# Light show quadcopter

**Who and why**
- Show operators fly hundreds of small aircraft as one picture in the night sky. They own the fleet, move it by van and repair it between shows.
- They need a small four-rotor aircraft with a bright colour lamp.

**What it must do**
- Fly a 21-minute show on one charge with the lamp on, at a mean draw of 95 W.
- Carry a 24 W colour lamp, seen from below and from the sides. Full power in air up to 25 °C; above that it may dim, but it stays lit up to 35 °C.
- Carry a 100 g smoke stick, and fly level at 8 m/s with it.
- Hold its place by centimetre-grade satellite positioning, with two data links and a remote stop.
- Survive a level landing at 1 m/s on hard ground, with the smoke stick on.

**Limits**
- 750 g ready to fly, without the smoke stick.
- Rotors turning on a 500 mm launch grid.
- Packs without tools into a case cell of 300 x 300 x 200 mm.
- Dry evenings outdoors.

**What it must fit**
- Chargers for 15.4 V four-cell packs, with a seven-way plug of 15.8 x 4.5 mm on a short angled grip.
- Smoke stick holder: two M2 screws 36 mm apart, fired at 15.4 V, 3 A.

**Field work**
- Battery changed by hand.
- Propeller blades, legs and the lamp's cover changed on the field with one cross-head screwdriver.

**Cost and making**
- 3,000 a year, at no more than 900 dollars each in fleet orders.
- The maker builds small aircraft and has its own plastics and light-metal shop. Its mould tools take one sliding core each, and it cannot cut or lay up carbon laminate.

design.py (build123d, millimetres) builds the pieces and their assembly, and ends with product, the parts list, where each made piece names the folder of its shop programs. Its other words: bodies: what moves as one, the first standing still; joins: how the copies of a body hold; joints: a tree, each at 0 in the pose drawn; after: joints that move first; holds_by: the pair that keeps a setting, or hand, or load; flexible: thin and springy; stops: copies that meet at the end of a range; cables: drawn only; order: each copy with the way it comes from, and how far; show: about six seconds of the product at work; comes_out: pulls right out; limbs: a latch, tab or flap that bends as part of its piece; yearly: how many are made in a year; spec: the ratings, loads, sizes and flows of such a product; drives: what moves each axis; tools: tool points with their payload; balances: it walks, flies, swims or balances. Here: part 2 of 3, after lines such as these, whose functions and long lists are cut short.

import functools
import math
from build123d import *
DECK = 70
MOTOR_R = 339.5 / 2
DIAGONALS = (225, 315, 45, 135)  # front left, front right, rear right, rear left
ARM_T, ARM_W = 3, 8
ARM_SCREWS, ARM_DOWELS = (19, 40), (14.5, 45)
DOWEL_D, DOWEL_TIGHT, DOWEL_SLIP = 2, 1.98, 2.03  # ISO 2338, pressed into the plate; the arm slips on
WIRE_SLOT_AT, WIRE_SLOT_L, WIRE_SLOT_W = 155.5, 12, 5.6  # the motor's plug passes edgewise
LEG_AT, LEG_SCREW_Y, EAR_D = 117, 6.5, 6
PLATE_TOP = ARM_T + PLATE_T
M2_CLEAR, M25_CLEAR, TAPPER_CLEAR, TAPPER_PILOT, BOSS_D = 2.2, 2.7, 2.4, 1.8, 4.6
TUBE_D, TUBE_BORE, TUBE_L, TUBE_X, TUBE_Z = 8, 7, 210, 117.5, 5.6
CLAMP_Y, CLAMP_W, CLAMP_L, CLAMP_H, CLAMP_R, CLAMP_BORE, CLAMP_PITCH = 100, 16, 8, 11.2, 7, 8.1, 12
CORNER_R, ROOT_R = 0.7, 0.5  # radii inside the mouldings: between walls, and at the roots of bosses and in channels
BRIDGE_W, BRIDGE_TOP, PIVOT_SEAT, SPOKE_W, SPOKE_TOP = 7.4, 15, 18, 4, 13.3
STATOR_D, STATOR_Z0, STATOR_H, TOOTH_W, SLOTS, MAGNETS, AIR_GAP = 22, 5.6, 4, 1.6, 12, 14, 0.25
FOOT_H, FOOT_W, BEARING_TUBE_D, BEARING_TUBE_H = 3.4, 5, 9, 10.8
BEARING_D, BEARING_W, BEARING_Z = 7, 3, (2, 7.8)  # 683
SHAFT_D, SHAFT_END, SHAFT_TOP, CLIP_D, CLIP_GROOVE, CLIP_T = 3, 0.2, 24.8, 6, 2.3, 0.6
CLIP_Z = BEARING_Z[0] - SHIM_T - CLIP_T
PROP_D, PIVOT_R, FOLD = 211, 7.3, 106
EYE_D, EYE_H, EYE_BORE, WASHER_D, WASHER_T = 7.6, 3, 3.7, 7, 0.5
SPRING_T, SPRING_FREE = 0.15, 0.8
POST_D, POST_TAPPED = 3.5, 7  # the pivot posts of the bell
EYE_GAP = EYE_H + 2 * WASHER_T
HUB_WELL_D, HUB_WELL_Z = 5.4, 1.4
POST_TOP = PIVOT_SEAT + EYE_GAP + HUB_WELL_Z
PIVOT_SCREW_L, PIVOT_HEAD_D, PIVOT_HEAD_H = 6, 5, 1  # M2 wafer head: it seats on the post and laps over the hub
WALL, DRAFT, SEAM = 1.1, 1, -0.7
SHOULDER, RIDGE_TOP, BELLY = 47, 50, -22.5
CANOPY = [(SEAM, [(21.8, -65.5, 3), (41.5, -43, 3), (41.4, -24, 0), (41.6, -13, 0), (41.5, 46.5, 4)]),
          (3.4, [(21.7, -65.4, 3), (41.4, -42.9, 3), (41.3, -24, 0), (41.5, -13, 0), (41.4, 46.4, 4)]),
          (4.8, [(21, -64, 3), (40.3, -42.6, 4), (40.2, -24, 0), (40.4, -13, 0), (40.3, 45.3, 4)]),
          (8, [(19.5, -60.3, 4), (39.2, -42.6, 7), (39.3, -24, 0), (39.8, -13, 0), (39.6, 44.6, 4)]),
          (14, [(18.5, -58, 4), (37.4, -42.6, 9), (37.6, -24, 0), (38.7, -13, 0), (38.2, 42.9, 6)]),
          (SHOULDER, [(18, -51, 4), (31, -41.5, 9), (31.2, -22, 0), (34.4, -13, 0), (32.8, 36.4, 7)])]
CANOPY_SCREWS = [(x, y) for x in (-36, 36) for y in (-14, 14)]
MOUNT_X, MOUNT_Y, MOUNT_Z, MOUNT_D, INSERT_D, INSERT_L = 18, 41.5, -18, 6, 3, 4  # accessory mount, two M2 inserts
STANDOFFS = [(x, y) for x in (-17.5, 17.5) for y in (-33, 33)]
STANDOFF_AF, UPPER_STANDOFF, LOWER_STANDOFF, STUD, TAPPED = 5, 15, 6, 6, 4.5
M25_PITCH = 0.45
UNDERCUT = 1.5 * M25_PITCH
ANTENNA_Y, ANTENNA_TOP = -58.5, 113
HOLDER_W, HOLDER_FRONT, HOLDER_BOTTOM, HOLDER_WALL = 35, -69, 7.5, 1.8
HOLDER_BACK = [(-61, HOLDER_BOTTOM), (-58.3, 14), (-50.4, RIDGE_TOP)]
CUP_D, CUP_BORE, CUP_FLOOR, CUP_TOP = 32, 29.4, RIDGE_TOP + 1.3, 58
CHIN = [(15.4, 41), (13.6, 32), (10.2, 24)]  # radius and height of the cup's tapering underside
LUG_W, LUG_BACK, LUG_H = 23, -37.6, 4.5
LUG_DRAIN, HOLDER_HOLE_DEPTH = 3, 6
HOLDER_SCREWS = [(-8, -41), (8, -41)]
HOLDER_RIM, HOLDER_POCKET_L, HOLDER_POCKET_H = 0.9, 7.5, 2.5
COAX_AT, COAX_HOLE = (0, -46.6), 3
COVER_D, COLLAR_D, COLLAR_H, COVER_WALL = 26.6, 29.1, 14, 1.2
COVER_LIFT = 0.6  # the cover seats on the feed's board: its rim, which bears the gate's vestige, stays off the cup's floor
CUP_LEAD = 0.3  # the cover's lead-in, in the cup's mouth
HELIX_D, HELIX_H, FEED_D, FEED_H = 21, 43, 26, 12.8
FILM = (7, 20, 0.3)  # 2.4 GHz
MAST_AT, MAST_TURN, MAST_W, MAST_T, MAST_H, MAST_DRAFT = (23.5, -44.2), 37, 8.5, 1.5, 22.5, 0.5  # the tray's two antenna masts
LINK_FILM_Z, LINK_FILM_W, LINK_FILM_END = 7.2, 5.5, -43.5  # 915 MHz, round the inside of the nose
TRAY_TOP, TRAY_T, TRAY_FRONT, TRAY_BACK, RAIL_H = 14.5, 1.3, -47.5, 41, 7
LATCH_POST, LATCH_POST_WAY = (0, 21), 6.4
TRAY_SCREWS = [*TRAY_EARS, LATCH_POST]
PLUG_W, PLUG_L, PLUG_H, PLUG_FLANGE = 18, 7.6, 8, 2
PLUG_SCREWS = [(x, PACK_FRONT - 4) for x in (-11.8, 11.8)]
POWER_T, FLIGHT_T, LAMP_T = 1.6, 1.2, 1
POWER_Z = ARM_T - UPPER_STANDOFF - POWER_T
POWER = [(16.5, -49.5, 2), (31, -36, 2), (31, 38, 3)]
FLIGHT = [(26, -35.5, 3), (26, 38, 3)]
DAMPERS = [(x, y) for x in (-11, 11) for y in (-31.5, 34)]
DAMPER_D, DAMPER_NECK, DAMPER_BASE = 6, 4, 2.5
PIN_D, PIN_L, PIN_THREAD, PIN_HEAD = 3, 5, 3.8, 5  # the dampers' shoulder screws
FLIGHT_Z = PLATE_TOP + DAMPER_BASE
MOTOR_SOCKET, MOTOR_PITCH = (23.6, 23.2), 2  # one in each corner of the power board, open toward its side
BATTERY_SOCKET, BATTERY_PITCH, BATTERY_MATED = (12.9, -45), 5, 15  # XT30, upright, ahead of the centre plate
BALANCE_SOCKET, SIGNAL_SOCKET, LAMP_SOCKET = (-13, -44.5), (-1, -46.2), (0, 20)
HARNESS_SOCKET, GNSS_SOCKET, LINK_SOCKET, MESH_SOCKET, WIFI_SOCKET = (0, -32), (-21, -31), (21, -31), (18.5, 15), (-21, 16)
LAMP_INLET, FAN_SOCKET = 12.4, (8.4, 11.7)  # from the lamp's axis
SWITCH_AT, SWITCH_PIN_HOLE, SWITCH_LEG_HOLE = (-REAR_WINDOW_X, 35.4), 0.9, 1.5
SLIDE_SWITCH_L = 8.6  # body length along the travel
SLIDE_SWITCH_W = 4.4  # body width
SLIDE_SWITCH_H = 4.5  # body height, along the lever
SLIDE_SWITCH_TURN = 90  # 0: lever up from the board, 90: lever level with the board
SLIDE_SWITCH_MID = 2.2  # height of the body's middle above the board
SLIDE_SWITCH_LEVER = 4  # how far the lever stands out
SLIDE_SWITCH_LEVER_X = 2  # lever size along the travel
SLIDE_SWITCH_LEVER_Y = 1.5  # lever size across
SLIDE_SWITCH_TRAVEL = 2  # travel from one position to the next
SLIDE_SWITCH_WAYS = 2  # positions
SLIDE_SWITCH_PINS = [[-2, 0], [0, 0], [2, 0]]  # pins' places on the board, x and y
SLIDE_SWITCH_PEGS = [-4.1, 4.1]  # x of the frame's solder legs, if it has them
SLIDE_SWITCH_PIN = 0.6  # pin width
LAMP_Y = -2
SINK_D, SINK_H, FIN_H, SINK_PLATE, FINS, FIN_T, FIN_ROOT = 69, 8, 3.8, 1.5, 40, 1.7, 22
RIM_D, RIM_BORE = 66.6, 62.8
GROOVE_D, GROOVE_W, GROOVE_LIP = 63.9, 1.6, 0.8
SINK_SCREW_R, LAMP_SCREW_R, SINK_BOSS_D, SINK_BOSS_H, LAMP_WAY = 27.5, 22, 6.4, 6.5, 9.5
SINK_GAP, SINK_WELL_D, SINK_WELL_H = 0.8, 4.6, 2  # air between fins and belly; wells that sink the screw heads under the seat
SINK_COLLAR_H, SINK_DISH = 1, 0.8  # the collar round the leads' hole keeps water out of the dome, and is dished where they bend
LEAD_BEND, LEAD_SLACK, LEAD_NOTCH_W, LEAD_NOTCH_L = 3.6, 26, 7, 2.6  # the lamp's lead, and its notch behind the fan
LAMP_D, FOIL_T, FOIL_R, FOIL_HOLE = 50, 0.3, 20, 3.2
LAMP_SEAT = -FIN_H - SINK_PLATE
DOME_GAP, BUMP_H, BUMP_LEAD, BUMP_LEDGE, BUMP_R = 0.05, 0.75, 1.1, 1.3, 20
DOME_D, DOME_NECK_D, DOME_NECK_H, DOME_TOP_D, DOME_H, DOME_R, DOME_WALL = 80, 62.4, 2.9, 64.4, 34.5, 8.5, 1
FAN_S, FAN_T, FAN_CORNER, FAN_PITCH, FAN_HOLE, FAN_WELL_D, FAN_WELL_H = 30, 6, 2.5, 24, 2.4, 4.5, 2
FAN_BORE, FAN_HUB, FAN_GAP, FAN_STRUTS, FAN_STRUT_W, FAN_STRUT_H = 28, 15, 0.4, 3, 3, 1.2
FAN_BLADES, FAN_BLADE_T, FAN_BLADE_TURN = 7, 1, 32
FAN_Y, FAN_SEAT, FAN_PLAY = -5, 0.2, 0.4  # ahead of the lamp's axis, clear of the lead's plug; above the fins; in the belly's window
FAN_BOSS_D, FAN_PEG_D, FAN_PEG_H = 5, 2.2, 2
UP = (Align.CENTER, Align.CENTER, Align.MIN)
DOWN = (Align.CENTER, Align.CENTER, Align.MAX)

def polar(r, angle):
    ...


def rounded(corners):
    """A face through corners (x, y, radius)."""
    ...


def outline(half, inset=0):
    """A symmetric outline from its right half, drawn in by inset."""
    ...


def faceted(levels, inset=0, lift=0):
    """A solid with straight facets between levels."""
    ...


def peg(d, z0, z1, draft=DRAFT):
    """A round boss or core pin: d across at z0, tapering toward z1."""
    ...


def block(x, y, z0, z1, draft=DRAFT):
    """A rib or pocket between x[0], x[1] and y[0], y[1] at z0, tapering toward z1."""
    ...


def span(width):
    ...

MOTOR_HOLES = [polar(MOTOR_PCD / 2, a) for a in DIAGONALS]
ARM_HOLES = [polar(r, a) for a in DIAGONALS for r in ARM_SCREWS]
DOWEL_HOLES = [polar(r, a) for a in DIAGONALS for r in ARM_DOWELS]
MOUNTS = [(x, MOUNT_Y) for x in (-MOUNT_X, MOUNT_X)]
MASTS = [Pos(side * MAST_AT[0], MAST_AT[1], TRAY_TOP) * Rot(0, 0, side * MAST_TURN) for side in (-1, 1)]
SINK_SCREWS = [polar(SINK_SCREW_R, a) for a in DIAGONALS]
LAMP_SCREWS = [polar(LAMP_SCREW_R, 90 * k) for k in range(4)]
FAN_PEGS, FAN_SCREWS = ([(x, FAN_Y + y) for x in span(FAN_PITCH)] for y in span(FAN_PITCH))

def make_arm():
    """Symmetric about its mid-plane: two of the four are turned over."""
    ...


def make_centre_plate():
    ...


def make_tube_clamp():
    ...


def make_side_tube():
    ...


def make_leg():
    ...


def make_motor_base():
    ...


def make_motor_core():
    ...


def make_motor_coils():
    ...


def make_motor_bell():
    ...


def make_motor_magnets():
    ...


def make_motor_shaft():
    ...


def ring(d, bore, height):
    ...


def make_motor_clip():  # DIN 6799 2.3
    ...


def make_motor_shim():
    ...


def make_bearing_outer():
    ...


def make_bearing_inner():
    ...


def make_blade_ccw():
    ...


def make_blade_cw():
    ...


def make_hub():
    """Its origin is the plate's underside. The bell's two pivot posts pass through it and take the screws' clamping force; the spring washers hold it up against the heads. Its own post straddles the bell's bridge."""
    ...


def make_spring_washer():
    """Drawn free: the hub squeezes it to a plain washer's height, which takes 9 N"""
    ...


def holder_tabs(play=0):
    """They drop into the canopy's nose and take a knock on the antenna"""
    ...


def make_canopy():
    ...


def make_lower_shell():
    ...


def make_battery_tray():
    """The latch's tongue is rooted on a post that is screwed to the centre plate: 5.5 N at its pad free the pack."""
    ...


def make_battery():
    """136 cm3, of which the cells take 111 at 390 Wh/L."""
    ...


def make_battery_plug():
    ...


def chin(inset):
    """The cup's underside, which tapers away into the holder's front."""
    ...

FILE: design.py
def chin_pocket():
    """It cores the chin from inside the cup"""
    rings = []
    for nose, wide, front, back, z in ((4.5, 8.8, 3.3, 0.3, CUP_FLOOR), (2.8, 4.8, 1.9, 0, CHIN[1][1] + 1.5)):
        half = [(nose, HOLDER_FRONT - front), (wide, HOLDER_FRONT + back - 1.2), (wide, HOLDER_FRONT + back)]
        rings.append(Wire.make_polygon([(x, y, z) for x, y in half] + [(-x, y, z) for x, y in half[::-1]]))
    return Solid.make_loft(rings, ruled=True)


def holder_room():
    """The hollow in the holder, open toward the canopy"""
    room = block(span(HOLDER_W - 2 * HOLDER_WALL + 1.2), (HOLDER_BOTTOM + 0.8, RIDGE_TOP - 0.8), 15, -HOLDER_FRONT - HOLDER_WALL, 0.6)
    return Rot(90, 0, 0) * room.fillet(HOLDER_WALL / 2, room.edges() - room.edges().group_by(Axis.Z)[0])


def holder_slits():
    """A pocket in each front corner of the holder's top, between its rim and the cup."""
    x, y = HOLDER_W / 2 + 0.15 - HOLDER_RIM, HOLDER_FRONT - 0.15 + HOLDER_RIM
    with BuildPart(mode=Mode.PRIVATE) as pockets:
        with BuildSketch(Plane.XY.offset(RIDGE_TOP)):
            add(outline([(x, y, 0.6), (x, y + HOLDER_POCKET_L, 0)]))
            with Locations((0, ANTENNA_Y)):
                Circle(CUP_D / 2 + 0.05, mode=Mode.SUBTRACT)
        extrude(amount=-HOLDER_POCKET_H)
    return pockets.solids()


def make_antenna_holder():
    half = HOLDER_W / 2
    with BuildPart() as holder:
        with BuildSketch(Plane.XY.offset(RIDGE_TOP)):
            add(outline([(half + 0.15, HOLDER_FRONT - 0.15, 1.5), (half + 0.15, -40, 0)]))
        extrude(amount=HOLDER_BOTTOM - RIDGE_TOP, taper=0.55)
        add(chin(0))
        add(holder_room(), mode=Mode.SUBTRACT)
        with BuildSketch(Plane.YZ):  # it follows the canopy's nose
            Polygon(*HOLDER_BACK, (-30, RIDGE_TOP), (-30, HOLDER_BOTTOM), align=None)
        extrude(amount=HOLDER_W, both=True, mode=Mode.SUBTRACT)
        with BuildSketch(Plane.XY.offset(RIDGE_TOP)):
            add(outline([(LUG_W / 2, LUG_BACK - 12, 0), (LUG_W / 2, LUG_BACK, 2)]))
        extrude(amount=LUG_H, taper=DRAFT)
        with BuildSketch(Plane.XY.offset(RIDGE_TOP + LUG_H)):
            add(outline([(LUG_W / 2, LUG_BACK - 12, 0), (LUG_W / 2, LUG_BACK, 2)], WALL))
        extrude(amount=CUP_FLOOR - RIDGE_TOP - LUG_H, taper=DRAFT, mode=Mode.SUBTRACT)
        add(block(span(LUG_DRAIN), (LUG_BACK - 2, LUG_BACK + 1), CUP_FLOOR, RIDGE_TOP + LUG_H, -DRAFT), mode=Mode.SUBTRACT)  # drains the lug
        with Locations((0, ANTENNA_Y)):
            add(peg(CUP_D, RIDGE_TOP, CUP_TOP))
            add(peg(CUP_BORE, CUP_FLOOR, CUP_TOP, -0.8), mode=Mode.SUBTRACT)
        chamfer(holder.edges().group_by(Axis.Z)[-1].sort_by(SortBy.LENGTH)[0], CUP_LEAD)
        fillet(holder.edges().filter_by(GeomType.CIRCLE).filter_by(lambda e: abs(e.radius - CUP_BORE / 2) < 1e-4), ROOT_R)
        add(chin_pocket(), mode=Mode.SUBTRACT)
        add(holder_slits(), mode=Mode.SUBTRACT)
        add(holder_tabs())
        with Locations(*HOLDER_SCREWS):
            Hole(TAPPER_CLEAR / 2)
        with Locations(COAX_AT):
            Hole(COAX_HOLE / 2)
    return holder.part


def make_antenna_cover():
    height, lean = ANTENNA_TOP - CUP_FLOOR, math.tan(math.radians(0.55))
    collar, tube = COLLAR_D / 2, COVER_D / 2
    top = tube - lean * (height - COLLAR_H)
    with BuildPart() as cover:
        with BuildSketch(Plane.XZ):
            add(rounded([(collar - COVER_WALL, COVER_LIFT, 0), (collar, COVER_LIFT, 0), (collar - lean * COLLAR_H, COLLAR_H, 0.5), (tube, COLLAR_H + 1.2, 0), (top, height, 1.5), (0, height, 0),
                         (0, height - COVER_WALL, 0), (top - COVER_WALL, height - COVER_WALL, 0.5), (tube - COVER_WALL, FEED_H, 0), (collar - COVER_WALL - lean * FEED_H, FEED_H, 0)]))
        revolve(axis=Axis.Z)
    return cover.part


def make_antenna_feed():
    with BuildPart() as feed:
        Cylinder(HELIX_D / 2 - 1, FEED_H - 1, align=UP)  # amplifier and phasing network in their can
        with Locations((0, 0, FEED_H - 1)):
            Cylinder(FEED_D / 2, 1, align=UP)
        with Locations((0, 0, FEED_H)):
            add(ring(HELIX_D, HELIX_D - 0.8, HELIX_H))
    return feed.part


def make_antenna_helix():
    strip = Pos(HELIX_D / 2 + 0.17, 0, 1) * Face.make_rect(0.3, 2.4)
    with BuildPart() as helix:
        add(ring(HELIX_D + 1, HELIX_D, 1.5))
        with PolarLocations(0, 4):
            add(Solid.extrude_linear_with_rotation(strip, (0, 0, 0), (0, 0, HELIX_H - 2), 200))
    return helix.part


def make_film_antenna():
    with BuildPart() as film:
        with BuildSketch():
            RectangleRounded(*FILM[:2], 1)
        extrude(amount=FILM[2])
    return film.part


def make_link_antenna():
    """As it is stuck round the inside of the canopy's nose"""
    with BuildPart() as film:
        add(faceted(CANOPY[3:5], WALL + 0.02, -WALL))
        add(faceted(CANOPY[3:5], WALL + FILM[2], -WALL), mode=Mode.SUBTRACT)
        with Locations((0, LINK_FILM_END, LINK_FILM_Z)):
            Box(100, 30, LINK_FILM_W, align=(Align.CENTER, Align.MAX, Align.MIN), mode=Mode.INTERSECT)
    return film.part


# ---------------------------------------------------------------- lamp
@functools.cache
def heat_sink_casting():
    top = -FIN_H
    with BuildPart(mode=Mode.PRIVATE) as sink:
        add(peg(RIM_D, -SINK_H, top, 3))
        with PolarLocations(0, FINS, 180 / FINS):
            add(block((FIN_ROOT, SINK_D / 2), span(FIN_T), -SINK_H, 0, 2))
        with Locations(*SINK_SCREWS, *LAMP_SCREWS):
            add(peg(SINK_BOSS_D, top, 0, 3))
        with Locations(*FAN_PEGS, *FAN_SCREWS):
            add(peg(FAN_BOSS_D, top, FAN_SEAT, 3))
        add(peg(LAMP_WAY + 4, top, top + SINK_COLLAR_H, 3))
        roots = sink.edges().filter_by(lambda e: abs((e @ 0).Z - top) + abs((e @ 1).Z - top) < 1e-3)
        fillet(roots.filter_by(lambda e: e.geom_type != GeomType.CIRCLE or e.radius < SINK_BOSS_D + LAMP_WAY), 0.5)
        add(peg(RIM_BORE + 0.2, -SINK_H, LAMP_SEAT, 3), mode=Mode.SUBTRACT)
        add(peg(LAMP_WAY + 2 * SINK_DISH, top + SINK_COLLAR_H, top, 45), mode=Mode.SUBTRACT)
        with Locations(*FAN_PEGS):  # they place the fan by its front holes
            add(peg(FAN_PEG_D, FAN_SEAT, FAN_SEAT + FAN_PEG_H, 4))
        chamfer(sink.edges().group_by(Axis.Z)[-1], 0.4)
    return sink.part


def make_heat_sink():
    with BuildPart() as sink:
        add(heat_sink_casting())
        with Locations((0, 0, GROOVE_LIP - SINK_H)):
            Cylinder(GROOVE_D / 2, GROOVE_W, align=UP, mode=Mode.SUBTRACT)
        Hole(LAMP_WAY / 2)
        with Locations(*SINK_SCREWS):
            Hole(TAPPER_CLEAR / 2)
            with Locations((0, 0, LAMP_SEAT)):
                Cylinder(SINK_WELL_D / 2, SINK_WELL_H, align=UP, mode=Mode.SUBTRACT)
        with Locations(*LAMP_SCREWS, *FAN_SCREWS):
            Hole(1)  # M2
    return sink.part


def make_fan_frame():
    """Its origin is the outlet's face. One strut points aft, over the lamp's lead"""
    with BuildPart() as frame:
        with BuildSketch():
            RectangleRounded(FAN_S, FAN_S, FAN_CORNER)
            Circle(FAN_BORE / 2, mode=Mode.SUBTRACT)
        extrude(amount=FAN_T)
        with BuildSketch():
            Circle(FAN_HUB / 2)
            with PolarLocations(FAN_BORE / 4, FAN_STRUTS, 90):
                Rectangle(FAN_S / 2, FAN_STRUT_W)
        extrude(amount=FAN_STRUT_H)
        with Locations((0, 0, FAN_T)), GridLocations(FAN_PITCH, FAN_PITCH, 2, 2):
            CounterBoreHole(FAN_HOLE / 2, FAN_WELL_D / 2, FAN_WELL_H)
    return frame.part


def make_fan_rotor():
    low, high, root, tip = FAN_STRUT_H + FAN_GAP, FAN_T - FAN_GAP, FAN_HUB / 2 - 0.5, FAN_BORE / 2 - FAN_GAP
    section = Pos((root + tip) / 2, 0) * Face.make_rect(tip - root, FAN_BLADE_T)
    with BuildPart() as fan:
        with Locations((0, 0, low)):
            Cylinder(FAN_HUB / 2, high - low, align=UP)
        with Locations((0, 0, low + FAN_GAP)), PolarLocations(0, FAN_BLADES):
            add(Solid.extrude_linear_with_rotation(section, (0, 0, 0), (0, 0, high - low - 2 * FAN_GAP), FAN_BLADE_TURN))
    return fan.part


def make_thermal_foil():
    """It carries the lamp board's heat into the sink and keeps its vias off the metal"""
    with BuildPart() as foil:
        with BuildSketch():
            RectangleRounded(LAMP_D, LAMP_D, FOIL_R, rotation=45)
        extrude(amount=FOIL_T)
        Hole(LAMP_WAY / 2)
        with Locations(*LAMP_SCREWS):
            Hole(FOIL_HOLE / 2)
    return foil.part


def dome_body(inset):
    """Its origin is the neck's rim."""
    flare = math.atan2(DOME_D / 2 - DOME_TOP_D / 2, DOME_H - DOME_R - DOME_NECK_H - 3)
    corner = DOME_D / 2 - DOME_R + DOME_R / math.tan((math.pi / 2 - flare) / 2)
    shift = inset / math.cos(flare)
    with BuildPart(mode=Mode.PRIVATE) as body:
        with BuildSketch(Plane.XZ):
            add(rounded([(0, 0, 0), (0, inset - DOME_H, 0), (corner - shift - inset * math.tan(flare), inset - DOME_H, DOME_R - inset),
                         (DOME_NECK_D / 2 - inset, -DOME_NECK_H + 0.4 - inset * 0.2, 0), (DOME_NECK_D / 2 - inset, 0, 0)]))
        revolve(axis=Axis.Z)
    return body.part


def dome_bumps():
    """Four barbs on the neck ride in on 38 degree ramps and catch 0.5 deep in the heat sink's groove; their backs slope at 45 degrees, so the dome is tilted off by hand"""
    with BuildPart(mode=Mode.PRIVATE) as bump:
        with BuildSketch(Plane.XZ):
            Polygon((0, 0), (BUMP_R - 0.1, 0), (BUMP_R + BUMP_H, -BUMP_LEAD), (BUMP_R + BUMP_H, -BUMP_LEDGE), (BUMP_R - 0.1, -BUMP_LEDGE - BUMP_H - 0.1), (0, -BUMP_LEDGE - BUMP_H - 0.1), align=None)
        revolve(axis=Axis.Z)
    return [Pos(polar(DOME_NECK_D / 2 - BUMP_R, a)) * Rot(0, 0, a + 180) * bump.part for a in DIAGONALS]


def make_dome():
    with BuildPart() as dome:
        add(dome_body(0))
        add(dome_bumps())
        add(dome_body(DOME_WALL), mode=Mode.SUBTRACT)
    return dome.part


# ---------------------------------------------------------------- boards
def make_power_board():
    with BuildPart() as board:
        extrude(outline(POWER), POWER_T)
        with Locations(*STANDOFFS):
            Hole(M25_CLEAR / 2)
        with Locations(SWITCH_AT):  # plated
            with Locations(*[(x, y) for x, y in SLIDE_SWITCH_PINS]):
                Hole(SWITCH_PIN_HOLE / 2)
            with Locations(*[(x, 0) for x in SLIDE_SWITCH_PEGS]):
                Hole(SWITCH_LEG_HOLE / 2)
    return board.part


def make_flight_board():
    with BuildPart() as board:
        extrude(outline(FLIGHT), FLIGHT_T)
        with Locations(*DAMPERS):
            Hole(DAMPER_NECK / 2)
        with Locations(LATCH_POST):
            Hole(LATCH_POST_WAY / 2)
    return board.part


def make_lamp_board():
    with BuildPart() as board:
        Cylinder(LAMP_D / 2, LAMP_T, align=UP)
        Hole(LAMP_WAY / 2)
        with Locations(*LAMP_SCREWS):
            Hole(M2_CLEAR / 2)
    return board.part


def make_slide_switch_body():
    run = SLIDE_SWITCH_TRAVEL * (SLIDE_SWITCH_WAYS - 1)
    with BuildPart() as body:
        with Locations(Location((0, 0, SLIDE_SWITCH_MID), (SLIDE_SWITCH_TURN, 0, 0))):
            Box(SLIDE_SWITCH_L - 0.4, SLIDE_SWITCH_W - 0.4, SLIDE_SWITCH_H)  # base
            with Locations((0, 0, 0.4)):
                Box(SLIDE_SWITCH_L, SLIDE_SWITCH_W, SLIDE_SWITCH_H - 0.8)  # steel frame folded round it
            with Locations((0, 0, SLIDE_SWITCH_H / 2)):
                Box(SLIDE_SWITCH_LEVER_X + run + 0.2, SLIDE_SWITCH_LEVER_Y + 0.2, 2, mode=Mode.SUBTRACT)
        with Locations(*[(x, y, -1.2) for x, y in SLIDE_SWITCH_PINS]):
            Box(SLIDE_SWITCH_PIN, 0.4, 4)
        for x in SLIDE_SWITCH_PEGS:
            with Locations((x, 0, -1)):
                Box(0.3, 1.1, 4)
    return body.part


def make_slide_switch_lever():
    with BuildPart() as lever:  # drawn at the -x end of its travel
        with Locations(Location((-SLIDE_SWITCH_TRAVEL * (SLIDE_SWITCH_WAYS - 1) / 2, 0, SLIDE_SWITCH_MID), (SLIDE_SWITCH_TURN, 0, 0))):
            with Locations((0, 0, SLIDE_SWITCH_H / 2 - 0.95)):
                Box(SLIDE_SWITCH_LEVER_X, SLIDE_SWITCH_LEVER_Y, SLIDE_SWITCH_LEVER + 0.95, align=(Align.CENTER, Align.CENTER, Align.MIN))
    return lever.part


def make_damper():
    """As the shoulder screw squeezes it"""
    with BuildPart() as damper:
        Cylinder(DAMPER_D / 2, DAMPER_BASE, align=UP)
        Cylinder(DAMPER_NECK / 2, DAMPER_BASE + FLIGHT_T, align=UP)
        with Locations((0, 0, DAMPER_BASE + FLIGHT_T)):
            Cylinder(DAMPER_D / 2 - 0.3, PIN_L - DAMPER_BASE - FLIGHT_T, align=UP)
        Hole(PIN_D / 2)
    return damper.part


# ---------------------------------------------------------------- fasteners
def screw(d, length, head_d, head_h, drive, pointed=False):
    """drive: "cross" in a pan head, "button" or "cap" with a hexagon socket."""
    with BuildPart() as part:
        Cylinder(d / 2, length, align=DOWN)
        chamfer(part.edges().group_by(Axis.Z)[0], 0.35 * d if pointed else 0.12 * d)
        Cylinder(head_d / 2, head_h, align=UP)
        fillet(part.edges().group_by(Axis.Z)[-1], {"cross": 0.55, "button": 0.85, "cap": 0.1}[drive] * head_h)
        with BuildSketch(Plane.XY.offset(head_h)):
            if drive == "cross":
                Rectangle(d, 0.5)
                Rectangle(0.5, d)
            else:
                RegularPolygon(0.75, 6, major_radius=False)
        extrude(amount=-0.6 * head_h, mode=Mode.SUBTRACT)
    return part.part


def make_shoulder_screw():
    """Its origin is the shoulder's end."""
    with BuildPart() as part:
        with Locations((0, 0, PIN_L)):
            add(screw(2, PIN_L + PIN_THREAD, PIN_HEAD, 2, "cap"))
        Cylinder(PIN_D / 2, PIN_L, align=UP)
    return part.part


def make_dowel():
    with BuildPart() as dowel:
        Cylinder(DOWEL_D / 2, PLATE_TOP, align=UP)
        chamfer(dowel.edges().filter_by(GeomType.CIRCLE), 0.2)
    return dowel.part


def make_insert():
    with BuildPart() as insert:
        Cylinder(INSERT_D / 2, INSERT_L, align=DOWN)
        Hole(1)  # M2
    return insert.part


def make_lock_nut():  # ISO 10511 M2.5
    with BuildPart() as nut:
        add([hexagon(5, 2, 2.5), ring(4.4, 2.5, 2.75)])
    return nut.part


def hexagon(af, height, bore):
    with BuildPart(mode=Mode.PRIVATE) as part:
        with BuildSketch():
            RegularPolygon(af / 2, 6, major_radius=False)
            Circle(bore / 2, mode=Mode.SUBTRACT)
        extrude(amount=height)
    return part.part

def make_lower_standoff():
    """Its origin is the face that the stud stands on."""
    with BuildPart() as standoff:
        Cylinder(0.59 * STANDOFF_AF, LOWER_STANDOFF, align=UP)
        chamfer(standoff.edges().filter_by(GeomType.CIRCLE), 0.08 * STANDOFF_AF)
        with BuildSketch():
            RegularPolygon(STANDOFF_AF / 2, 6, major_radius=False, rotation=30)
        extrude(amount=LOWER_STANDOFF, mode=Mode.INTERSECT)
        with Locations((0, 0, LOWER_STANDOFF)):
            Cylinder(1.25, TAPPED, align=DOWN, mode=Mode.SUBTRACT)  # M2.5
        Cylinder(1.25 - 0.65 * M25_PITCH, UNDERCUT, align=DOWN)
        with Locations((0, 0, -UNDERCUT)):
            Cylinder(1.25, STUD - UNDERCUT, align=DOWN)
        chamfer(standoff.edges().group_by(Axis.Z)[0], 0.6 * M25_PITCH)
    return standoff.part


# ---------------------------------------------------------------- places
BODY = Pos(0, 0, DECK)
FLIP = Rot(180, 0, 0)
ARMS = [BODY * Rot(0, 0, a) for a in DIAGONALS]
HANDS = (1, -1, 1, -1)  # anticlockwise, clockwise, as seen from above
MOTORS = [arm * Pos(MOTOR_R, 0, ARM_T) for arm in ARMS]
ROTORS = [motor * Rot(0, 0, 90) for motor in MOTORS]
PIVOTS = [rotor * Rot(0, 0, a) * Pos(PIVOT_R, 0, PIVOT_SEAT) for rotor in ROTORS for a in (0, 180)]
CLAMPS = [BODY * Pos(x, 0, ARM_T) * Rot(0, 0, a) * Pos(0, CLAMP_Y) for x in (-TUBE_X, TUBE_X) for a in (180, 0)]
LAMP = BODY * Pos(0, LAMP_Y, BELLY - SINK_GAP)
FAN = LAMP * Pos(0, FAN_Y, FAN_SEAT)
SWITCH = BODY * Pos(*SWITCH_AT, POWER_Z + POWER_T) * Rot(0, 0, 180)  # its lever points aft, and is on as drawn
FILMS = [BODY * mast * Pos(0, -MAST_T / 2) * Rot(90 - MAST_DRAFT, 0, 0) * Pos(0, MAST_H - FILM[1] / 2 - 0.5) for mast in MASTS]
ANTENNA = BODY * Pos(0, ANTENNA_Y, CUP_FLOOR)

if __name__ == "__main__":
    arm, clamp, tube, leg, hub = make_arm(), make_tube_clamp(), make_side_tube(), make_leg(), make_hub()
    base, core, coils, bell, magnets, shaft, clip = make_motor_base(), make_motor_core(), make_motor_coils(), make_motor_bell(), make_motor_magnets(), make_motor_shaft(), make_motor_clip()
    outer_ring, inner_ring, shim = make_bearing_outer(), make_bearing_inner(), make_motor_shim()
    blade_ccw, blade_cw, shoulder_screw = make_blade_ccw(), make_blade_cw(), make_shoulder_screw()
    film, damper, lower_standoff = make_film_antenna(), make_damper(), make_lower_standoff()
    upper_standoff = hexagon(STANDOFF_AF, UPPER_STANDOFF, 2.5)
    nylon_washer, spring_washer = ring(WASHER_D, EYE_BORE, WASHER_T), make_spring_washer()
    m2_nut, lock_nut, dowel, insert = hexagon(4, 1.6, 2), make_lock_nut(), make_dowel(), make_insert()
    m2x6, m2x8 = (screw(2, length, 4, 1.6, "cross") for length in (6, 8))
    pivot_screw = screw(2, PIVOT_SCREW_L, PIVOT_HEAD_D, PIVOT_HEAD_H, "cross")
    m25x5, m25x6, m25x10 = (screw(2.5, length, 4.7, 1.4, "button") for length in (5, 6, 10))
    short_tapper, long_tapper = (screw(2.2, length, 4.2, 1.8, "cross", True) for length in (6.5, 9.5))
    assembly = Compound(children=[
        BODY * Pos(0, 0, ARM_T) * make_centre_plate(),  # Centre plate-1
        *[place * Pos(0, 0, ARM_T / 2) * Rot(90 + 90 * hand, 0, 0) * arm for place, hand in zip(ARMS, HANDS)],  # Arm
        *[BODY * Pos(x, y) * dowel for x, y in DOWEL_HOLES],  # Arm dowel
        *[BODY * Pos(x, y, PLATE_TOP) * m25x10 for x, y in ARM_HOLES],  # Arm screw
        *[place * Pos(r, 0, 0) * FLIP * lock_nut for place in ARMS for r in ARM_SCREWS],  # Arm nut
        *[place * clamp for place in CLAMPS],  # Tube clamp
        *[BODY * Pos(x, 0, ARM_T + TUBE_Z) * tube for x in (-TUBE_X, TUBE_X)],  # Side tube
        *[place * Pos(x, 0, -ARM_T) * FLIP * m2x8 for place in CLAMPS for x in span(CLAMP_PITCH)],  # Clamp screw
        *[place * Pos(LEG_AT, 0, 0) * leg for place in ARMS],  # Leg
        *[place * Pos(LEG_AT, y, ARM_T) * long_tapper for place in ARMS for y in (-LEG_SCREW_Y, LEG_SCREW_Y)],  # Leg screw
        *[place * base for place in MOTORS],  # Motor base
        *[place * core for place in MOTORS],  # Motor stator
        *[place * coils for place in MOTORS],  # Motor windings
        *[place * Pos(0, 0, z) * outer_ring for place in MOTORS for z in BEARING_Z],  # Motor bearing outer ring
        *[place * Pos(0, 0, z) * inner_ring for place in ROTORS for z in BEARING_Z],  # Motor bearing inner ring
        *[place * bell for place in ROTORS],  # Motor bell
        *[place * magnets for place in ROTORS],  # Motor magnets
        *[place * shaft for place in ROTORS],  # Motor shaft
        *[place * Pos(0, 0, CLIP_Z + CLIP_T) * shim for place in ROTORS],  # Motor shim
        *[place * Pos(0, 0, CLIP_Z) * clip for place in ROTORS],  # Motor clip
        *[place * Pos(x, y, -ARM_T) * FLIP * m2x6 for place in MOTORS for x, y in MOTOR_HOLES],  # Motor screw
        *[place * nylon_washer for place in PIVOTS],  # Pivot washer
        *[PIVOTS[k] * Pos(0, 0, EYE_GAP / 2) * blade_ccw for k in (0, 1, 4, 5)],  # Blade CCW
        *[PIVOTS[k] * Pos(0, 0, EYE_GAP / 2) * blade_cw for k in (2, 3, 6, 7)],  # Blade CW
        *[place * Pos(0, 0, EYE_GAP - (WASHER_T + SPRING_FREE) / 2) * spring_washer for place in PIVOTS],  # Spring washer
        *[place * Pos(0, 0, PIVOT_SEAT + EYE_GAP) * hub for place in ROTORS],  # Hub
        *[place * Pos(0, 0, EYE_GAP + HUB_WELL_Z) * pivot_screw for place in PIVOTS],  # Pivot screw
        BODY * Pos(0, 0, FLIGHT_Z) * make_flight_board(),  # Flight board-1
        *[BODY * Pos(x, y, PLATE_TOP) * damper for x, y in DAMPERS],  # Damper
        *[BODY * Pos(x, y, PLATE_TOP) * shoulder_screw for x, y in DAMPERS],  # Damper screw
        *[BODY * Pos(x, y, ARM_T) * FLIP * m2_nut for x, y in DAMPERS],  # Damper nut
        BODY * make_battery_tray(),  # Battery tray-1
        *[BODY * Pos(x, y, ARM_T) * FLIP * long_tapper for x, y in TRAY_SCREWS],  # Tray screw
        BODY * Pos(0, PLUG_SCREWS[0][1], TRAY_TOP) * make_battery_plug(),  # Battery plug-1
        *[BODY * Pos(x, y, TRAY_TOP + PLUG_FLANGE) * short_tapper for x, y in PLUG_SCREWS],  # Plug screw
        BODY * Pos(0, 0, TRAY_TOP) * make_battery(),  # Battery-1
        BODY * make_canopy(),  # Canopy-1
        *[BODY * Pos(x, y, ARM_T) * FLIP * long_tapper for x, y in CANOPY_SCREWS],  # Canopy screw
        *[place * film for place in FILMS],  # Film antenna
        BODY * make_link_antenna(),  # Link antenna-1
        BODY * make_antenna_holder(),  # Antenna holder-1
        *[BODY * Pos(x, y, CUP_FLOOR) * short_tapper for x, y in HOLDER_SCREWS],  # Holder screw
        ANTENNA * make_antenna_feed(),  # Antenna feed-1
        ANTENNA * Pos(0, 0, FEED_H) * make_antenna_helix(),  # Antenna helix-1
        ANTENNA * make_antenna_cover(),  # Antenna cover-1
        *[BODY * Pos(x, y, ARM_T - UPPER_STANDOFF) * upper_standoff for x, y in STANDOFFS],  # Upper standoff
        *[BODY * Pos(x, y, PLATE_TOP) * m25x6 for x, y in STANDOFFS],  # Standoff screw
        BODY * Pos(0, 0, POWER_Z) * make_power_board(),  # Power board-1
        SWITCH * make_slide_switch_body(),  # Power switch-1
        SWITCH * make_slide_switch_lever(),  # Switch lever-1
        *[BODY * Pos(x, y, POWER_Z) * FLIP * lower_standoff for x, y in STANDOFFS],  # Lower standoff
        BODY * make_lower_shell(),  # Lower shell-1
        *[BODY * Pos(x, y, MOUNT_Z) * FLIP * insert for x, y in MOUNTS],  # Accessory insert
        *[BODY * Pos(x, y, POWER_Z - LOWER_STANDOFF - 1.2) * FLIP * m25x5 for x, y in STANDOFFS],  # Belly screw
        LAMP * make_heat_sink(),  # Heat sink-1
        FAN * make_fan_frame(),  # Fan frame-1
        FAN * make_fan_rotor(),  # Fan rotor-1
        *[LAMP * Pos(x, y, FAN_SEAT + FAN_T - FAN_WELL_H) * m2x8 for x, y in FAN_SCREWS],  # Fan screw
        *[LAMP * Pos(x, y, LAMP_SEAT + SINK_WELL_H) * FLIP * long_tapper for x, y in SINK_SCREWS],  # Sink screw
        LAMP * Pos(0, 0, LAMP_SEAT) * FLIP * make_thermal_foil(),  # Thermal foil-1
        LAMP * Pos(0, 0, LAMP_SEAT - FOIL_T) * FLIP * make_lamp_board(),  # Lamp board-1
        *[LAMP * Pos(x, y, LAMP_SEAT - FOIL_T - LAMP_T) * FLIP * m2x6 for x, y in LAMP_SCREWS],  # Lamp screw
        LAMP * Pos(0, 0, LAMP_SEAT - DOME_GAP) * make_dome(),  # Dome-1
    ])


def copies(name, numbers):
    return [f"{name}-{n}" for n in (range(1, numbers + 1) if isinstance(numbers, int) else numbers)]


def point(place, x=0, y=0, z=0):
    return [round(v, 2) for v in (place * Pos(x, y, z)).position]


def made(folder, material, finish):
    return {"folder": folder, "material": material, "finish": finish}


def tapped(d, pitch, *holes, male=False):
    return [{"male": male, "d": d, "pitch": pitch, "from": list(start), "to": list(end)} for start, end in holes]


def motor_part(material, finish, grams, **more):
    return {"bought": "brushless outrunner motor 2204, 900 KV, 15.4 V 3.3 A, N42SH magnets, shaft 3, two blade posts, leads on ways 1 to 3 of a Pico-Lock 4 plug", "material": material, "finish": finish, "grams": grams, **more}


def black(size):
    return {"bought": size, "finish": "blackened steel"}


# The arms need 60 GPa or more. At 71 a motor rises about 1 in hover and 1.8 at full thrust, the first mode is near 35 Hz, and the dome stays off the ground to 1.1 m/s.
FRAME_SHEET = "aluminium 7075-T6"
SLIDE_SWITCH = "slide switch SPDT, 8.6 x 4.4, 2 mm travel, lever 4, right angle"
LAMP_FAN = "brushless axial fan 30 x 30 x 6, 12 V 0.6 W, 7 m3/h, 50 Pa, counterbored corners, leads with a JST SUR 2 plug"
HELIX = "multi-band GNSS quadrifilar helix antenna with amplifier, 3.3 V 0.05 W"
SHOULDER_SCREW = {"bought": "shoulder screw 3 x 5, M2 x 3.8, head 5 x 2", "material": "stainless steel", "finish": "blackened steel", "grams": 0.6,
                  "threads": tapped(2, 0.4, ((0, 0, 0), (0, 0, -PIN_THREAD)), male=True)}
CORNERS = ("front left", "front right", "rear right", "rear left")
BLADES = [f"Blade {hand}-{n}" for hand, numbers in (("CCW", (1, 2)), ("CW", (1, 2)), ("CCW", (3, 4)), ("CW", (3, 4))) for n in numbers]
BLADE_NAMES = [f"{corner} blade {n}" for corner in CORNERS for n in (1, 2)]
BELOW, ABOVE = [0, 0, -1], [0, 0, 1]


def put(names, way, travel):
    return {"put": names, "from": way, "travel": travel}


def stator(k):
    return [f"Motor base-{k}", f"Motor stator-{k}", f"Motor windings-{k}", *copies("Motor bearing outer ring", (2 * k - 1, 2 * k))]


def rotor(k):
    return [f"Motor bell-{k}", f"Motor magnets-{k}", f"Motor shaft-{k}", f"Motor shim-{k}", f"Motor clip-{k}", *copies("Motor bearing inner ring", (2 * k - 1, 2 * k))]


def propeller(k):
    return [f"Hub-{k}", *[c for name in ("Pivot washer", "Spring washer", "Pivot screw") for c in copies(name, (2 * k - 1, 2 * k))]]


def cable(d, finish, *stations):
    return {"d": d, "finish": finish, "through": [["frame", point(place, *at), [round(v, 3) for v in Vector(way).rotate(Axis.Z, place.orientation.Z).normalized()]] for place, at, way in stations]}


def motor_ways(sx, sy):
    """y of ways 1 to 3 of the motor socket in that corner."""
    return [sy * MOTOR_SOCKET[1] + sx * (n - 1.5) * MOTOR_PITCH for n in range(3)]


def motor_wire(k, n):
    """From its socket on the power board, through the spout, under the arm and up through the slot to the windings."""
    sx, sy = (math.copysign(1, v) for v in polar(1, DIAGONALS[k]))
    arm, under, slot = ARMS[k], -0.85, WIRE_SLOT_AT - WIRE_SLOT_L / 2
    across, y = (n - 1) * 1.6 * sx * sy, sorted(motor_ways(sx, sy), key=abs)[n]
    return cable(1.5, "black rubber", (BODY, (sx * (MOTOR_SOCKET[0] + 3), y, POWER_TOP + 1), (sx, 0, 0)),
                 (BODY, (sx * (35 - 0.9 * n), y + sy * (4.6 - 0.2 * n), -7), (sx * (0.3 + 0.12 * n), sy * 0.75, 0.62)),
                 (arm, (55, across, under), (1, 0, 0)), (arm, (LEG_AT, across, under), (1, 0, 0)),
                 (arm, (slot - 1.5, across, under), (1, 0, 0)), (arm, (slot + 4.5, across, ARM_T / 2), (1, 0, 0.65)),
                 (arm, (MOTOR_R - 8, across, ARM_T + STATOR_Z0 - 1.6), (1, 0, 0.8)))


def body_cable(d, finish, *stations):
    return cable(d, finish, *[(BODY, at, way) for at, way in stations])


def film_lead(side, socket):
    """Down from the film, and aft under the tray to the radio module's own socket."""
    start = point(Pos(0, 0, -DECK) * FILMS[side > 0], 0, 2 - FILM[1] / 2, FILM[2] + 0.4)
    return body_cable(0.8, "grey rubber", (start, BELOW), ((start[0] + side * 0.2, start[1] - 0.2, TRAY_TOP - TRAY_T), BELOW), ((side * 27.5, -39, UNDER_TRAY - 3), AFT), ((side * 27.5, 4, UNDER_TRAY - 1), AFT),
                      ((side * 24, 11, UNDER_TRAY + 0.1), (-side, 1.3, 0)), ((*socket, UNDER_TRAY + 0.1), (-side, 1, 0)))


def lamp_wire(x, finish):
    """Down behind the fan, under its rear strut and through the sink. The slack that lets it be plugged in through the belly hangs in the dome."""
    drop, under, inlet, r = FAN_Y + FAN_S / 2 + FAN_PLAY + LEAD_NOTCH_L / 2, SINK_COLLAR_H - FIN_H + 1, LAMP_INLET - 4.4, LEAD_BEND
    return cable(1.2, finish, (BODY, (x, LAMP_SOCKET[1] - 4.4, POWER_Z - 3), FORE), (BODY, (x, LAMP_Y + drop + r, POWER_Z - 3), FORE), (LAMP, (x, drop, under + r), BELOW),
                 (LAMP, (x, drop - r, under), FORE), (LAMP, (x, r, under), FORE), (LAMP, (x, 0, under - r), BELOW), (LAMP, (x, inlet - 3 * r, r - LEAD_SLACK), BELOW),
                 (LAMP, (x, inlet - 2 * r, -LEAD_SLACK), AFT), (LAMP, (x, inlet - r, r - LEAD_SLACK), ABOVE), (LAMP, (x, inlet - r, LAMP_FACE - 3 - r), ABOVE), (LAMP, (x, inlet, LAMP_FACE - 3), AFT))


def fan_wire(side, finish):
    """From the fan's hub straight down through the sink, beside the lamp's lead, and up into its socket on the lamp board."""
    (x0, y0), (x1, y1) = (3.4, side - 1.4), (FAN_SOCKET[0] - side, FAN_SOCKET[1])
    return cable(0.4, finish, (LAMP, (x0, y0, FAN_SEAT), BELOW), (LAMP, (x0, y0, LAMP_FACE - 2), BELOW),
                 (LAMP, ((x0 + x1) / 2, (y0 + y1) / 2, LAMP_FACE - 9 + side), (x1 - x0, y1 - y0, 0)), (LAMP, (x1, y1, LAMP_FACE - 2), ABOVE))


def service_loop(side, y):
    """One turn in the canopy's nose, which lets the canopy rise 55 with the lead plugged in."""
    return [((side * 7, y, LOOP_Z[0]), (side, 0, 0)), ((side * 13, y - 0.4, sum(LOOP_Z) / 2), ABOVE), ((side * 7, y - 0.8, LOOP_Z[1]), (-side, 0, 0)),
            ((-side * 7, y - 1.4, LOOP_Z[1]), (-side, 0, 0)), ((-side * 13, y - 1.4, sum(LOOP_Z) / 2), BELOW)]


POWER_TOP, FLIGHT_TOP, UNDER_TRAY = POWER_Z + POWER_T, FLIGHT_Z + FLIGHT_T, TRAY_TOP - TRAY_T - 0.7
PLUG_FACE, PLUG_Z, LOOP_Z = PLUG_SCREWS[0][1] - PLUG_L / 2, TRAY_TOP + PLUG_H / 2, (24, 35.5)
LAMP_FACE = LAMP_SEAT - FOIL_T - LAMP_T
FORE, AFT = (0, -1, 0), (0, 1, 0)

# Rails: battery 15.4 V (17.4 V full), 7 A mean and 18 A peak, by two 18 AWG leads and an XT30 plug to the power board, its shunt and its 30 A fuse.
#   Drive rail, 15.4 V 18 A, behind two 30 V 50 A transistors with a soft start: the four bridges, the lamp and the firing socket.
#   5 V 2 A from the power board's converter, by the harness to the flight board; 3.3 V 1 A from converters on each board.
#   The 5 V converter is fed through 1 ohm, so that its capacitor does not ring with the leads as the pack slides in.
# Off and sleep: the slide switch in the rear wall shuts the drive rail and the 5 V converter; only charging remains. With it on, the processor's wake line
#   switches the drive rail on; asleep, only the 915 MHz radio listens, on about 0.06 W, which the pack bears for four weeks.
# Motors: each has a three-phase bridge of 30 V 19 A transistors and its controller on the power board, and three 24 AWG wires, 5.2 A peak, on ways 1 to 3 of its socket.
#   They have no brake and no encoder: the controller reads the back EMF.
# Lamp: 15.4 V 1.7 A through a 3 A fuse, return and one data line, from the power board to four constant-current drivers on the lamp board.
#   It is dark unless driven, dims from 80 C by its thermistor, and a temperature switch puts it out at 95 C.
# Lamp fan: 12 V 0.05 A from the lamp's fused line, through a resistor and a keyed socket on the lamp board, by two 32 AWG leads. It runs whenever the drive rail is live,
#   draws from the slots in the rear wall past the power board, and blows out through the heat sink's fins.
# Sensors: gyroscopes, accelerometers, compasses and barometer are on the flight board; the helix and the three film antennas reach it by coaxial leads.
# Stop: the harness carries four speed signals, the wake line and an arming line. On a kill command or a watchdog time-out the arming line holds each controller
#   in reset through a diode of its own, and the wake line cuts the drive rail; the slide switch cuts it by hand.
# Reserve: the flight board counts the charge by the harness's AMPS and VOLTS lines, and lands the aircraft unasked when 10% is left,
#   or when the pack stays below 14 V for a few seconds, as a worn or half-charged one does sooner.
# Charging: the keyed belly socket takes 2 A through a 3 A fuse and a blocking diode; the four cell taps have 0.2 A resettable fuses, and three of them come with the pack's thermistor by the balance lead.
# Accessory: the keyed firing socket in the rear wall gives 15.4 V through a 3 A fuse and a transistor, on the harness's firing line.
cables = [
    *[motor_wire(k, n) for k in range(4) for n in range(3)],
    *[body_cable(2.2, finish, ((x, PLUG_FACE, PLUG_Z + 1.5), FORE), ((x + 3.5, -54, 11), (0.4, 0, -1)), ((BATTERY_SOCKET[0] + pole, BATTERY_SOCKET[1] - 1.5, POWER_TOP + BATTERY_MATED - 5), (0.3, 0.9, -1)))
      for x, pole, finish in ((2, -BATTERY_PITCH / 2, "red rubber"), (6.5, BATTERY_PITCH / 2, "black rubber"))],
    body_cable(1.6, "white rubber", ((-6.5, PLUG_FACE, PLUG_Z), FORE), ((-9, -53, 11), (-0.25, 0, -1)), ((BALANCE_SOCKET[0], -53, -4), BELOW),
               ((BALANCE_SOCKET[0], BALANCE_SOCKET[1] - 2, POWER_TOP + 1.5), AFT)),
    *[body_cable(0.9, finish, ((x, HARNESS_SOCKET[1] - 2.5, FLIGHT_TOP + 1.5), FORE), ((x, -45, FLIGHT_TOP + 0.5), FORE), ((x + SIGNAL_SOCKET[0], -53.5, 1), BELOW), ((x + SIGNAL_SOCKET[0], -53.5, -6), BELOW),
                 ((x + SIGNAL_SOCKET[0], SIGNAL_SOCKET[1] - 3, POWER_TOP + 1.5), AFT))
      for x, finish in ((-5.5, "red rubber"), (-4.5, "black rubber"), (1, "grey rubber"))],  # 5 V, return, and the ten signals as a ribbon
    *[lamp_wire(x, finish) for x, finish in ((-2, "red rubber"), (0, "white rubber"), (2, "black rubber"))],
    body_cable(1.1, "black rubber", ((*COAX_AT, CUP_FLOOR + FEED_H - 1), BELOW), ((*COAX_AT, SHOULDER), BELOW), ((0, -45, 31), BELOW), *service_loop(1, -45),
               ((GNSS_SOCKET[0] + 2, -39.8, TRAY_TOP), (-0.3, 0.4, -1)), ((*GNSS_SOCKET, FLIGHT_TOP + 1.5), AFT)),
    body_cable(0.8, "grey rubber", ((-2, -56.4, LINK_FILM_Z + LINK_FILM_W - 1), (0, 0.3, 1)), ((-2.5, -52, 19.5), (-0.4, 0.4, 1)), *service_loop(-1, -48.4),
               ((LINK_SOCKET[0] - 2, -39.8, TRAY_TOP), (0.3, 0.4, -1)), ((*LINK_SOCKET, FLIGHT_TOP + 1.5), AFT)),
    film_lead(-1, WIFI_SOCKET), film_lead(1, MESH_SOCKET),
    fan_wire(0.4, "red rubber"), fan_wire(-0.4, "black rubber"),
]

product = {
    "name": "Light show quadcopter",
    "yearly": 3000,
    "balances": True,
    "pieces": {
        "Centre plate": made("centre_plate", FRAME_SHEET, "#2c2c2e anodised"),
        "Arm": made("arm", FRAME_SHEET, "#2c2c2e anodised"),
        "Tube clamp": made("tube_clamp", "aluminium 6063-T6", "aluminium"),
        "Leg": made("leg", "PA6-GF30", "#2c2c2e plastic"),
        "Hub": made("hub", "PA6-GF30", "#2c2c2e plastic"),
        "Blade CCW": made("blade_ccw", "PA6-GF30", "#303032 plastic"),
        "Blade CW": made("blade_cw", "PA6-GF30", "#303032 plastic"),
        "Canopy": made("canopy", "PC-ABS", "#e6e6e6 plastic"),
        "Lower shell": made("lower_shell", "PC-ABS", "#dadada plastic"),
        "Battery tray": made("battery_tray", "PC-ABS", "#2c2c2e plastic"),
        "Antenna holder": made("antenna_holder", "PC-ABS", "#2c2c2e plastic"),
        "Antenna cover": made("antenna_cover", "PC-ABS", "#2c2c2e plastic"),
        "Heat sink": made("heat_sink", "aluminium A380", "aluminium"),
        "Thermal foil": made("thermal_foil", "silicone", "#8d9096 rubber"),  # ceramic-filled, 3 W/mK, on glass cloth
        "Dome": made("dome", "PC", "#f0f0f0 plastic"),  # opal, light-diffusing
        "Power board": made("power_board", "FR4", "#1c1c1c plastic"),
        "Flight board": made("flight_board", "FR4", "#17562e plastic"),
        "Lamp board": made("lamp_board", "FR4", "white plastic"),
        "Side tube": {"bought": "roll-wrapped carbon fibre tube 8 x 7 x 210", "material": "carbon fibre", "finish": "#38383a plastic", "grams": 3.8},
        "Motor base": motor_part("aluminium 7075", "aluminium", 2.4, threads=tapped(2, 0.4, *[((x, y, 0), (x, y, FOOT_H)) for x, y in MOTOR_HOLES])),
        "Motor stator": motor_part("silicon steel", "dark grey paint", 4.7),
        "Motor windings": motor_part("copper", "copper", 5),
        "Motor bearing outer ring": motor_part("bearing steel", "steel", 0.25),
        "Motor bearing inner ring": motor_part("bearing steel", "steel", 0.1),
        "Motor bell": motor_part("aluminium and steel", "#e4e4e6 paint", 6.5, threads=tapped(2, 0.4, *[((x, 0, POST_TOP), (x, 0, POST_TOP - POST_TAPPED)) for x in (-PIVOT_R, PIVOT_R)])),
        "Motor magnets": motor_part("neodymium", "nickel", 3),
        "Motor shaft": motor_part("stainless steel", "steel", 1.3),
        "Motor shim": motor_part("brass", "brass", 0.01),
        "Motor clip": motor_part("spring steel", "steel", 0.1),
        "Battery": {"bought": "lithium polymer battery pack 4S 15.4 V 2800 mAh 15C with protection and thermistor", "material": "pouch cells in a plastic case", "finish": "#d0d0d0 plastic", "grams": 234},
        "Battery plug": {"bought": "keyed six-blade battery connector 25 A, with leads to an XT30 plug and an SH 4 plug", "material": "nylon and plated brass", "finish": "black plastic", "grams": 3},
        "Antenna feed": {"bought": HELIX, "material": "FR4, tinplate and polyimide", "finish": "#c98a2a plastic", "grams": 14},
        "Antenna helix": {"bought": HELIX, "material": "copper", "finish": "copper", "grams": 1},
        "Film antenna": {"bought": "self-adhesive film antenna 2.4 GHz, 20 x 7, with U.FL lead", "material": "polyimide", "finish": "black plastic", "grams": 0.1},
        "Link antenna": {"bought": "self-adhesive film antenna 915 MHz, 80 x 5.5, with U.FL lead", "material": "polyimide", "finish": "black plastic", "grams": 0.3},
        "Power switch": {"bought": SLIDE_SWITCH, "material": "zinc steel", "finish": "zinc steel", "grams": 0.37},
        "Switch lever": {"bought": SLIDE_SWITCH, "material": "pom", "finish": "black plastic", "grams": 0.04},
        "Fan frame": {"bought": LAMP_FAN, "material": "pbt, glass-filled", "finish": "black plastic", "grams": 3.2},
        "Fan rotor": {"bought": LAMP_FAN, "material": "pbt, glass-filled, on a steel ring magnet", "finish": "black plastic", "grams": 2},
        "Accessory insert": {"bought": "INSERT M2x4"},
        "Damper": {"bought": "silicone damping grommet, bore 3, 5.5 long, for a 4 mm hole", "material": "silicone", "finish": "#3a6fb0 rubber", "grams": 0.12},
        "Upper standoff": {"bought": "hexagon standoff M2.5 x 15, female-female, 5 across flats, aluminium", "material": "aluminium 6061", "finish": "aluminium", "grams": 0.7,
                           "threads": tapped(2.5, M25_PITCH, *[((0, 0, z), (0, 0, UPPER_STANDOFF / 2)) for z in (0, UPPER_STANDOFF)])},
        "Lower standoff": {"bought": "male-female hexagon standoff M2.5 x 6 + 6, 5 across flats, brass", "material": "brass", "finish": "brass", "grams": 1.15,
                           "threads": tapped(2.5, M25_PITCH, ((0, 0, -UNDERCUT), (0, 0, -STUD)), male=True) + tapped(2.5, M25_PITCH, ((0, 0, LOWER_STANDOFF), (0, 0, LOWER_STANDOFF - TAPPED)))},
        "Pivot washer": {"bought": "plastic washer M3.5, 3.7 x 7 x 0.5, nylon", "material": "nylon", "finish": "white plastic", "grams": 0.02},
        "Spring washer": {"bought": "curved spring washer 3.7 x 7 x 0.15, 0.8 high, 30 N/mm", "material": "stainless spring steel 301", "finish": "steel", "grams": 0.04, "flexible": True},
        "Pivot screw": {**black("wafer head screw M2 x 6, head 5 x 1, cross recess, with locking patch"), "material": "steel", "grams": 0.27,
                        "threads": tapped(2, 0.4, ((0, 0, 0), (0, 0, -PIVOT_SCREW_L)), male=True)},
        "Motor screw": black("ISO7045 M2x6"),
        "Clamp screw": black("ISO7045 M2x8"),
        "Leg screw": black("TAPPING 2.2x9.5"),
        "Arm dowel": {"bought": "ISO2338 2x5"},
        "Arm screw": {"bought": "ISO7380 M2.5x10"},
        "Arm nut": {"bought": "ISO10511 M2.5"},
        "Damper screw": SHOULDER_SCREW,
        "Damper nut": {"bought": "ISO4032 M2"},
        "Tray screw": {"bought": "TAPPING 2.2x9.5"},
        "Plug screw": {"bought": "TAPPING 2.2x6.5"},
        "Canopy screw": {"bought": "TAPPING 2.2x9.5"},
        "Holder screw": black("TAPPING 2.2x6.5"),
        "Standoff screw": {"bought": "ISO7380 M2.5x6"},
        "Belly screw": black("ISO7380 M2.5x5"),
        "Sink screw": {"bought": "TAPPING 2.2x9.5"},
        "Lamp screw": {"bought": "ISO7045 M2x6"},
        "Fan screw": black("ISO7045 M2x8"),
    },
    "bodies": {"frame": ["Centre plate-1"],
               **{f"{corner} rotor": rotor(k) + propeller(k) for k, corner in enumerate(CORNERS, 1)},
               **{name: [copy] for name, copy in zip(BLADE_NAMES, BLADES)},
               "battery": ["Battery-1"], "switch lever": ["Switch lever-1"], "lamp fan": ["Fan rotor-1"]},
    # Screws in metal threads are also held by a locking patch
    "joins": [*[[f"Side tube-{(k + 1) // 2}", f"Tube clamp-{k}", "glue"] for k in range(1, 5)],
              *[[dowel, "Centre plate-1", "press"] for dowel in copies("Arm dowel", 8)],
              *[[insert, "Lower shell-1", "press"] for insert in copies("Accessory insert", 2)],
              *[[film, "Battery tray-1", "glue"] for film in copies("Film antenna", 2)],
              ["Link antenna-1", "Canopy-1", "glue"], ["Power switch-1", "Power board-1", "solder"],
              ["Antenna cover-1", "Antenna holder-1", "glue"], ["Dome-1", "Heat sink-1", "snap"]],
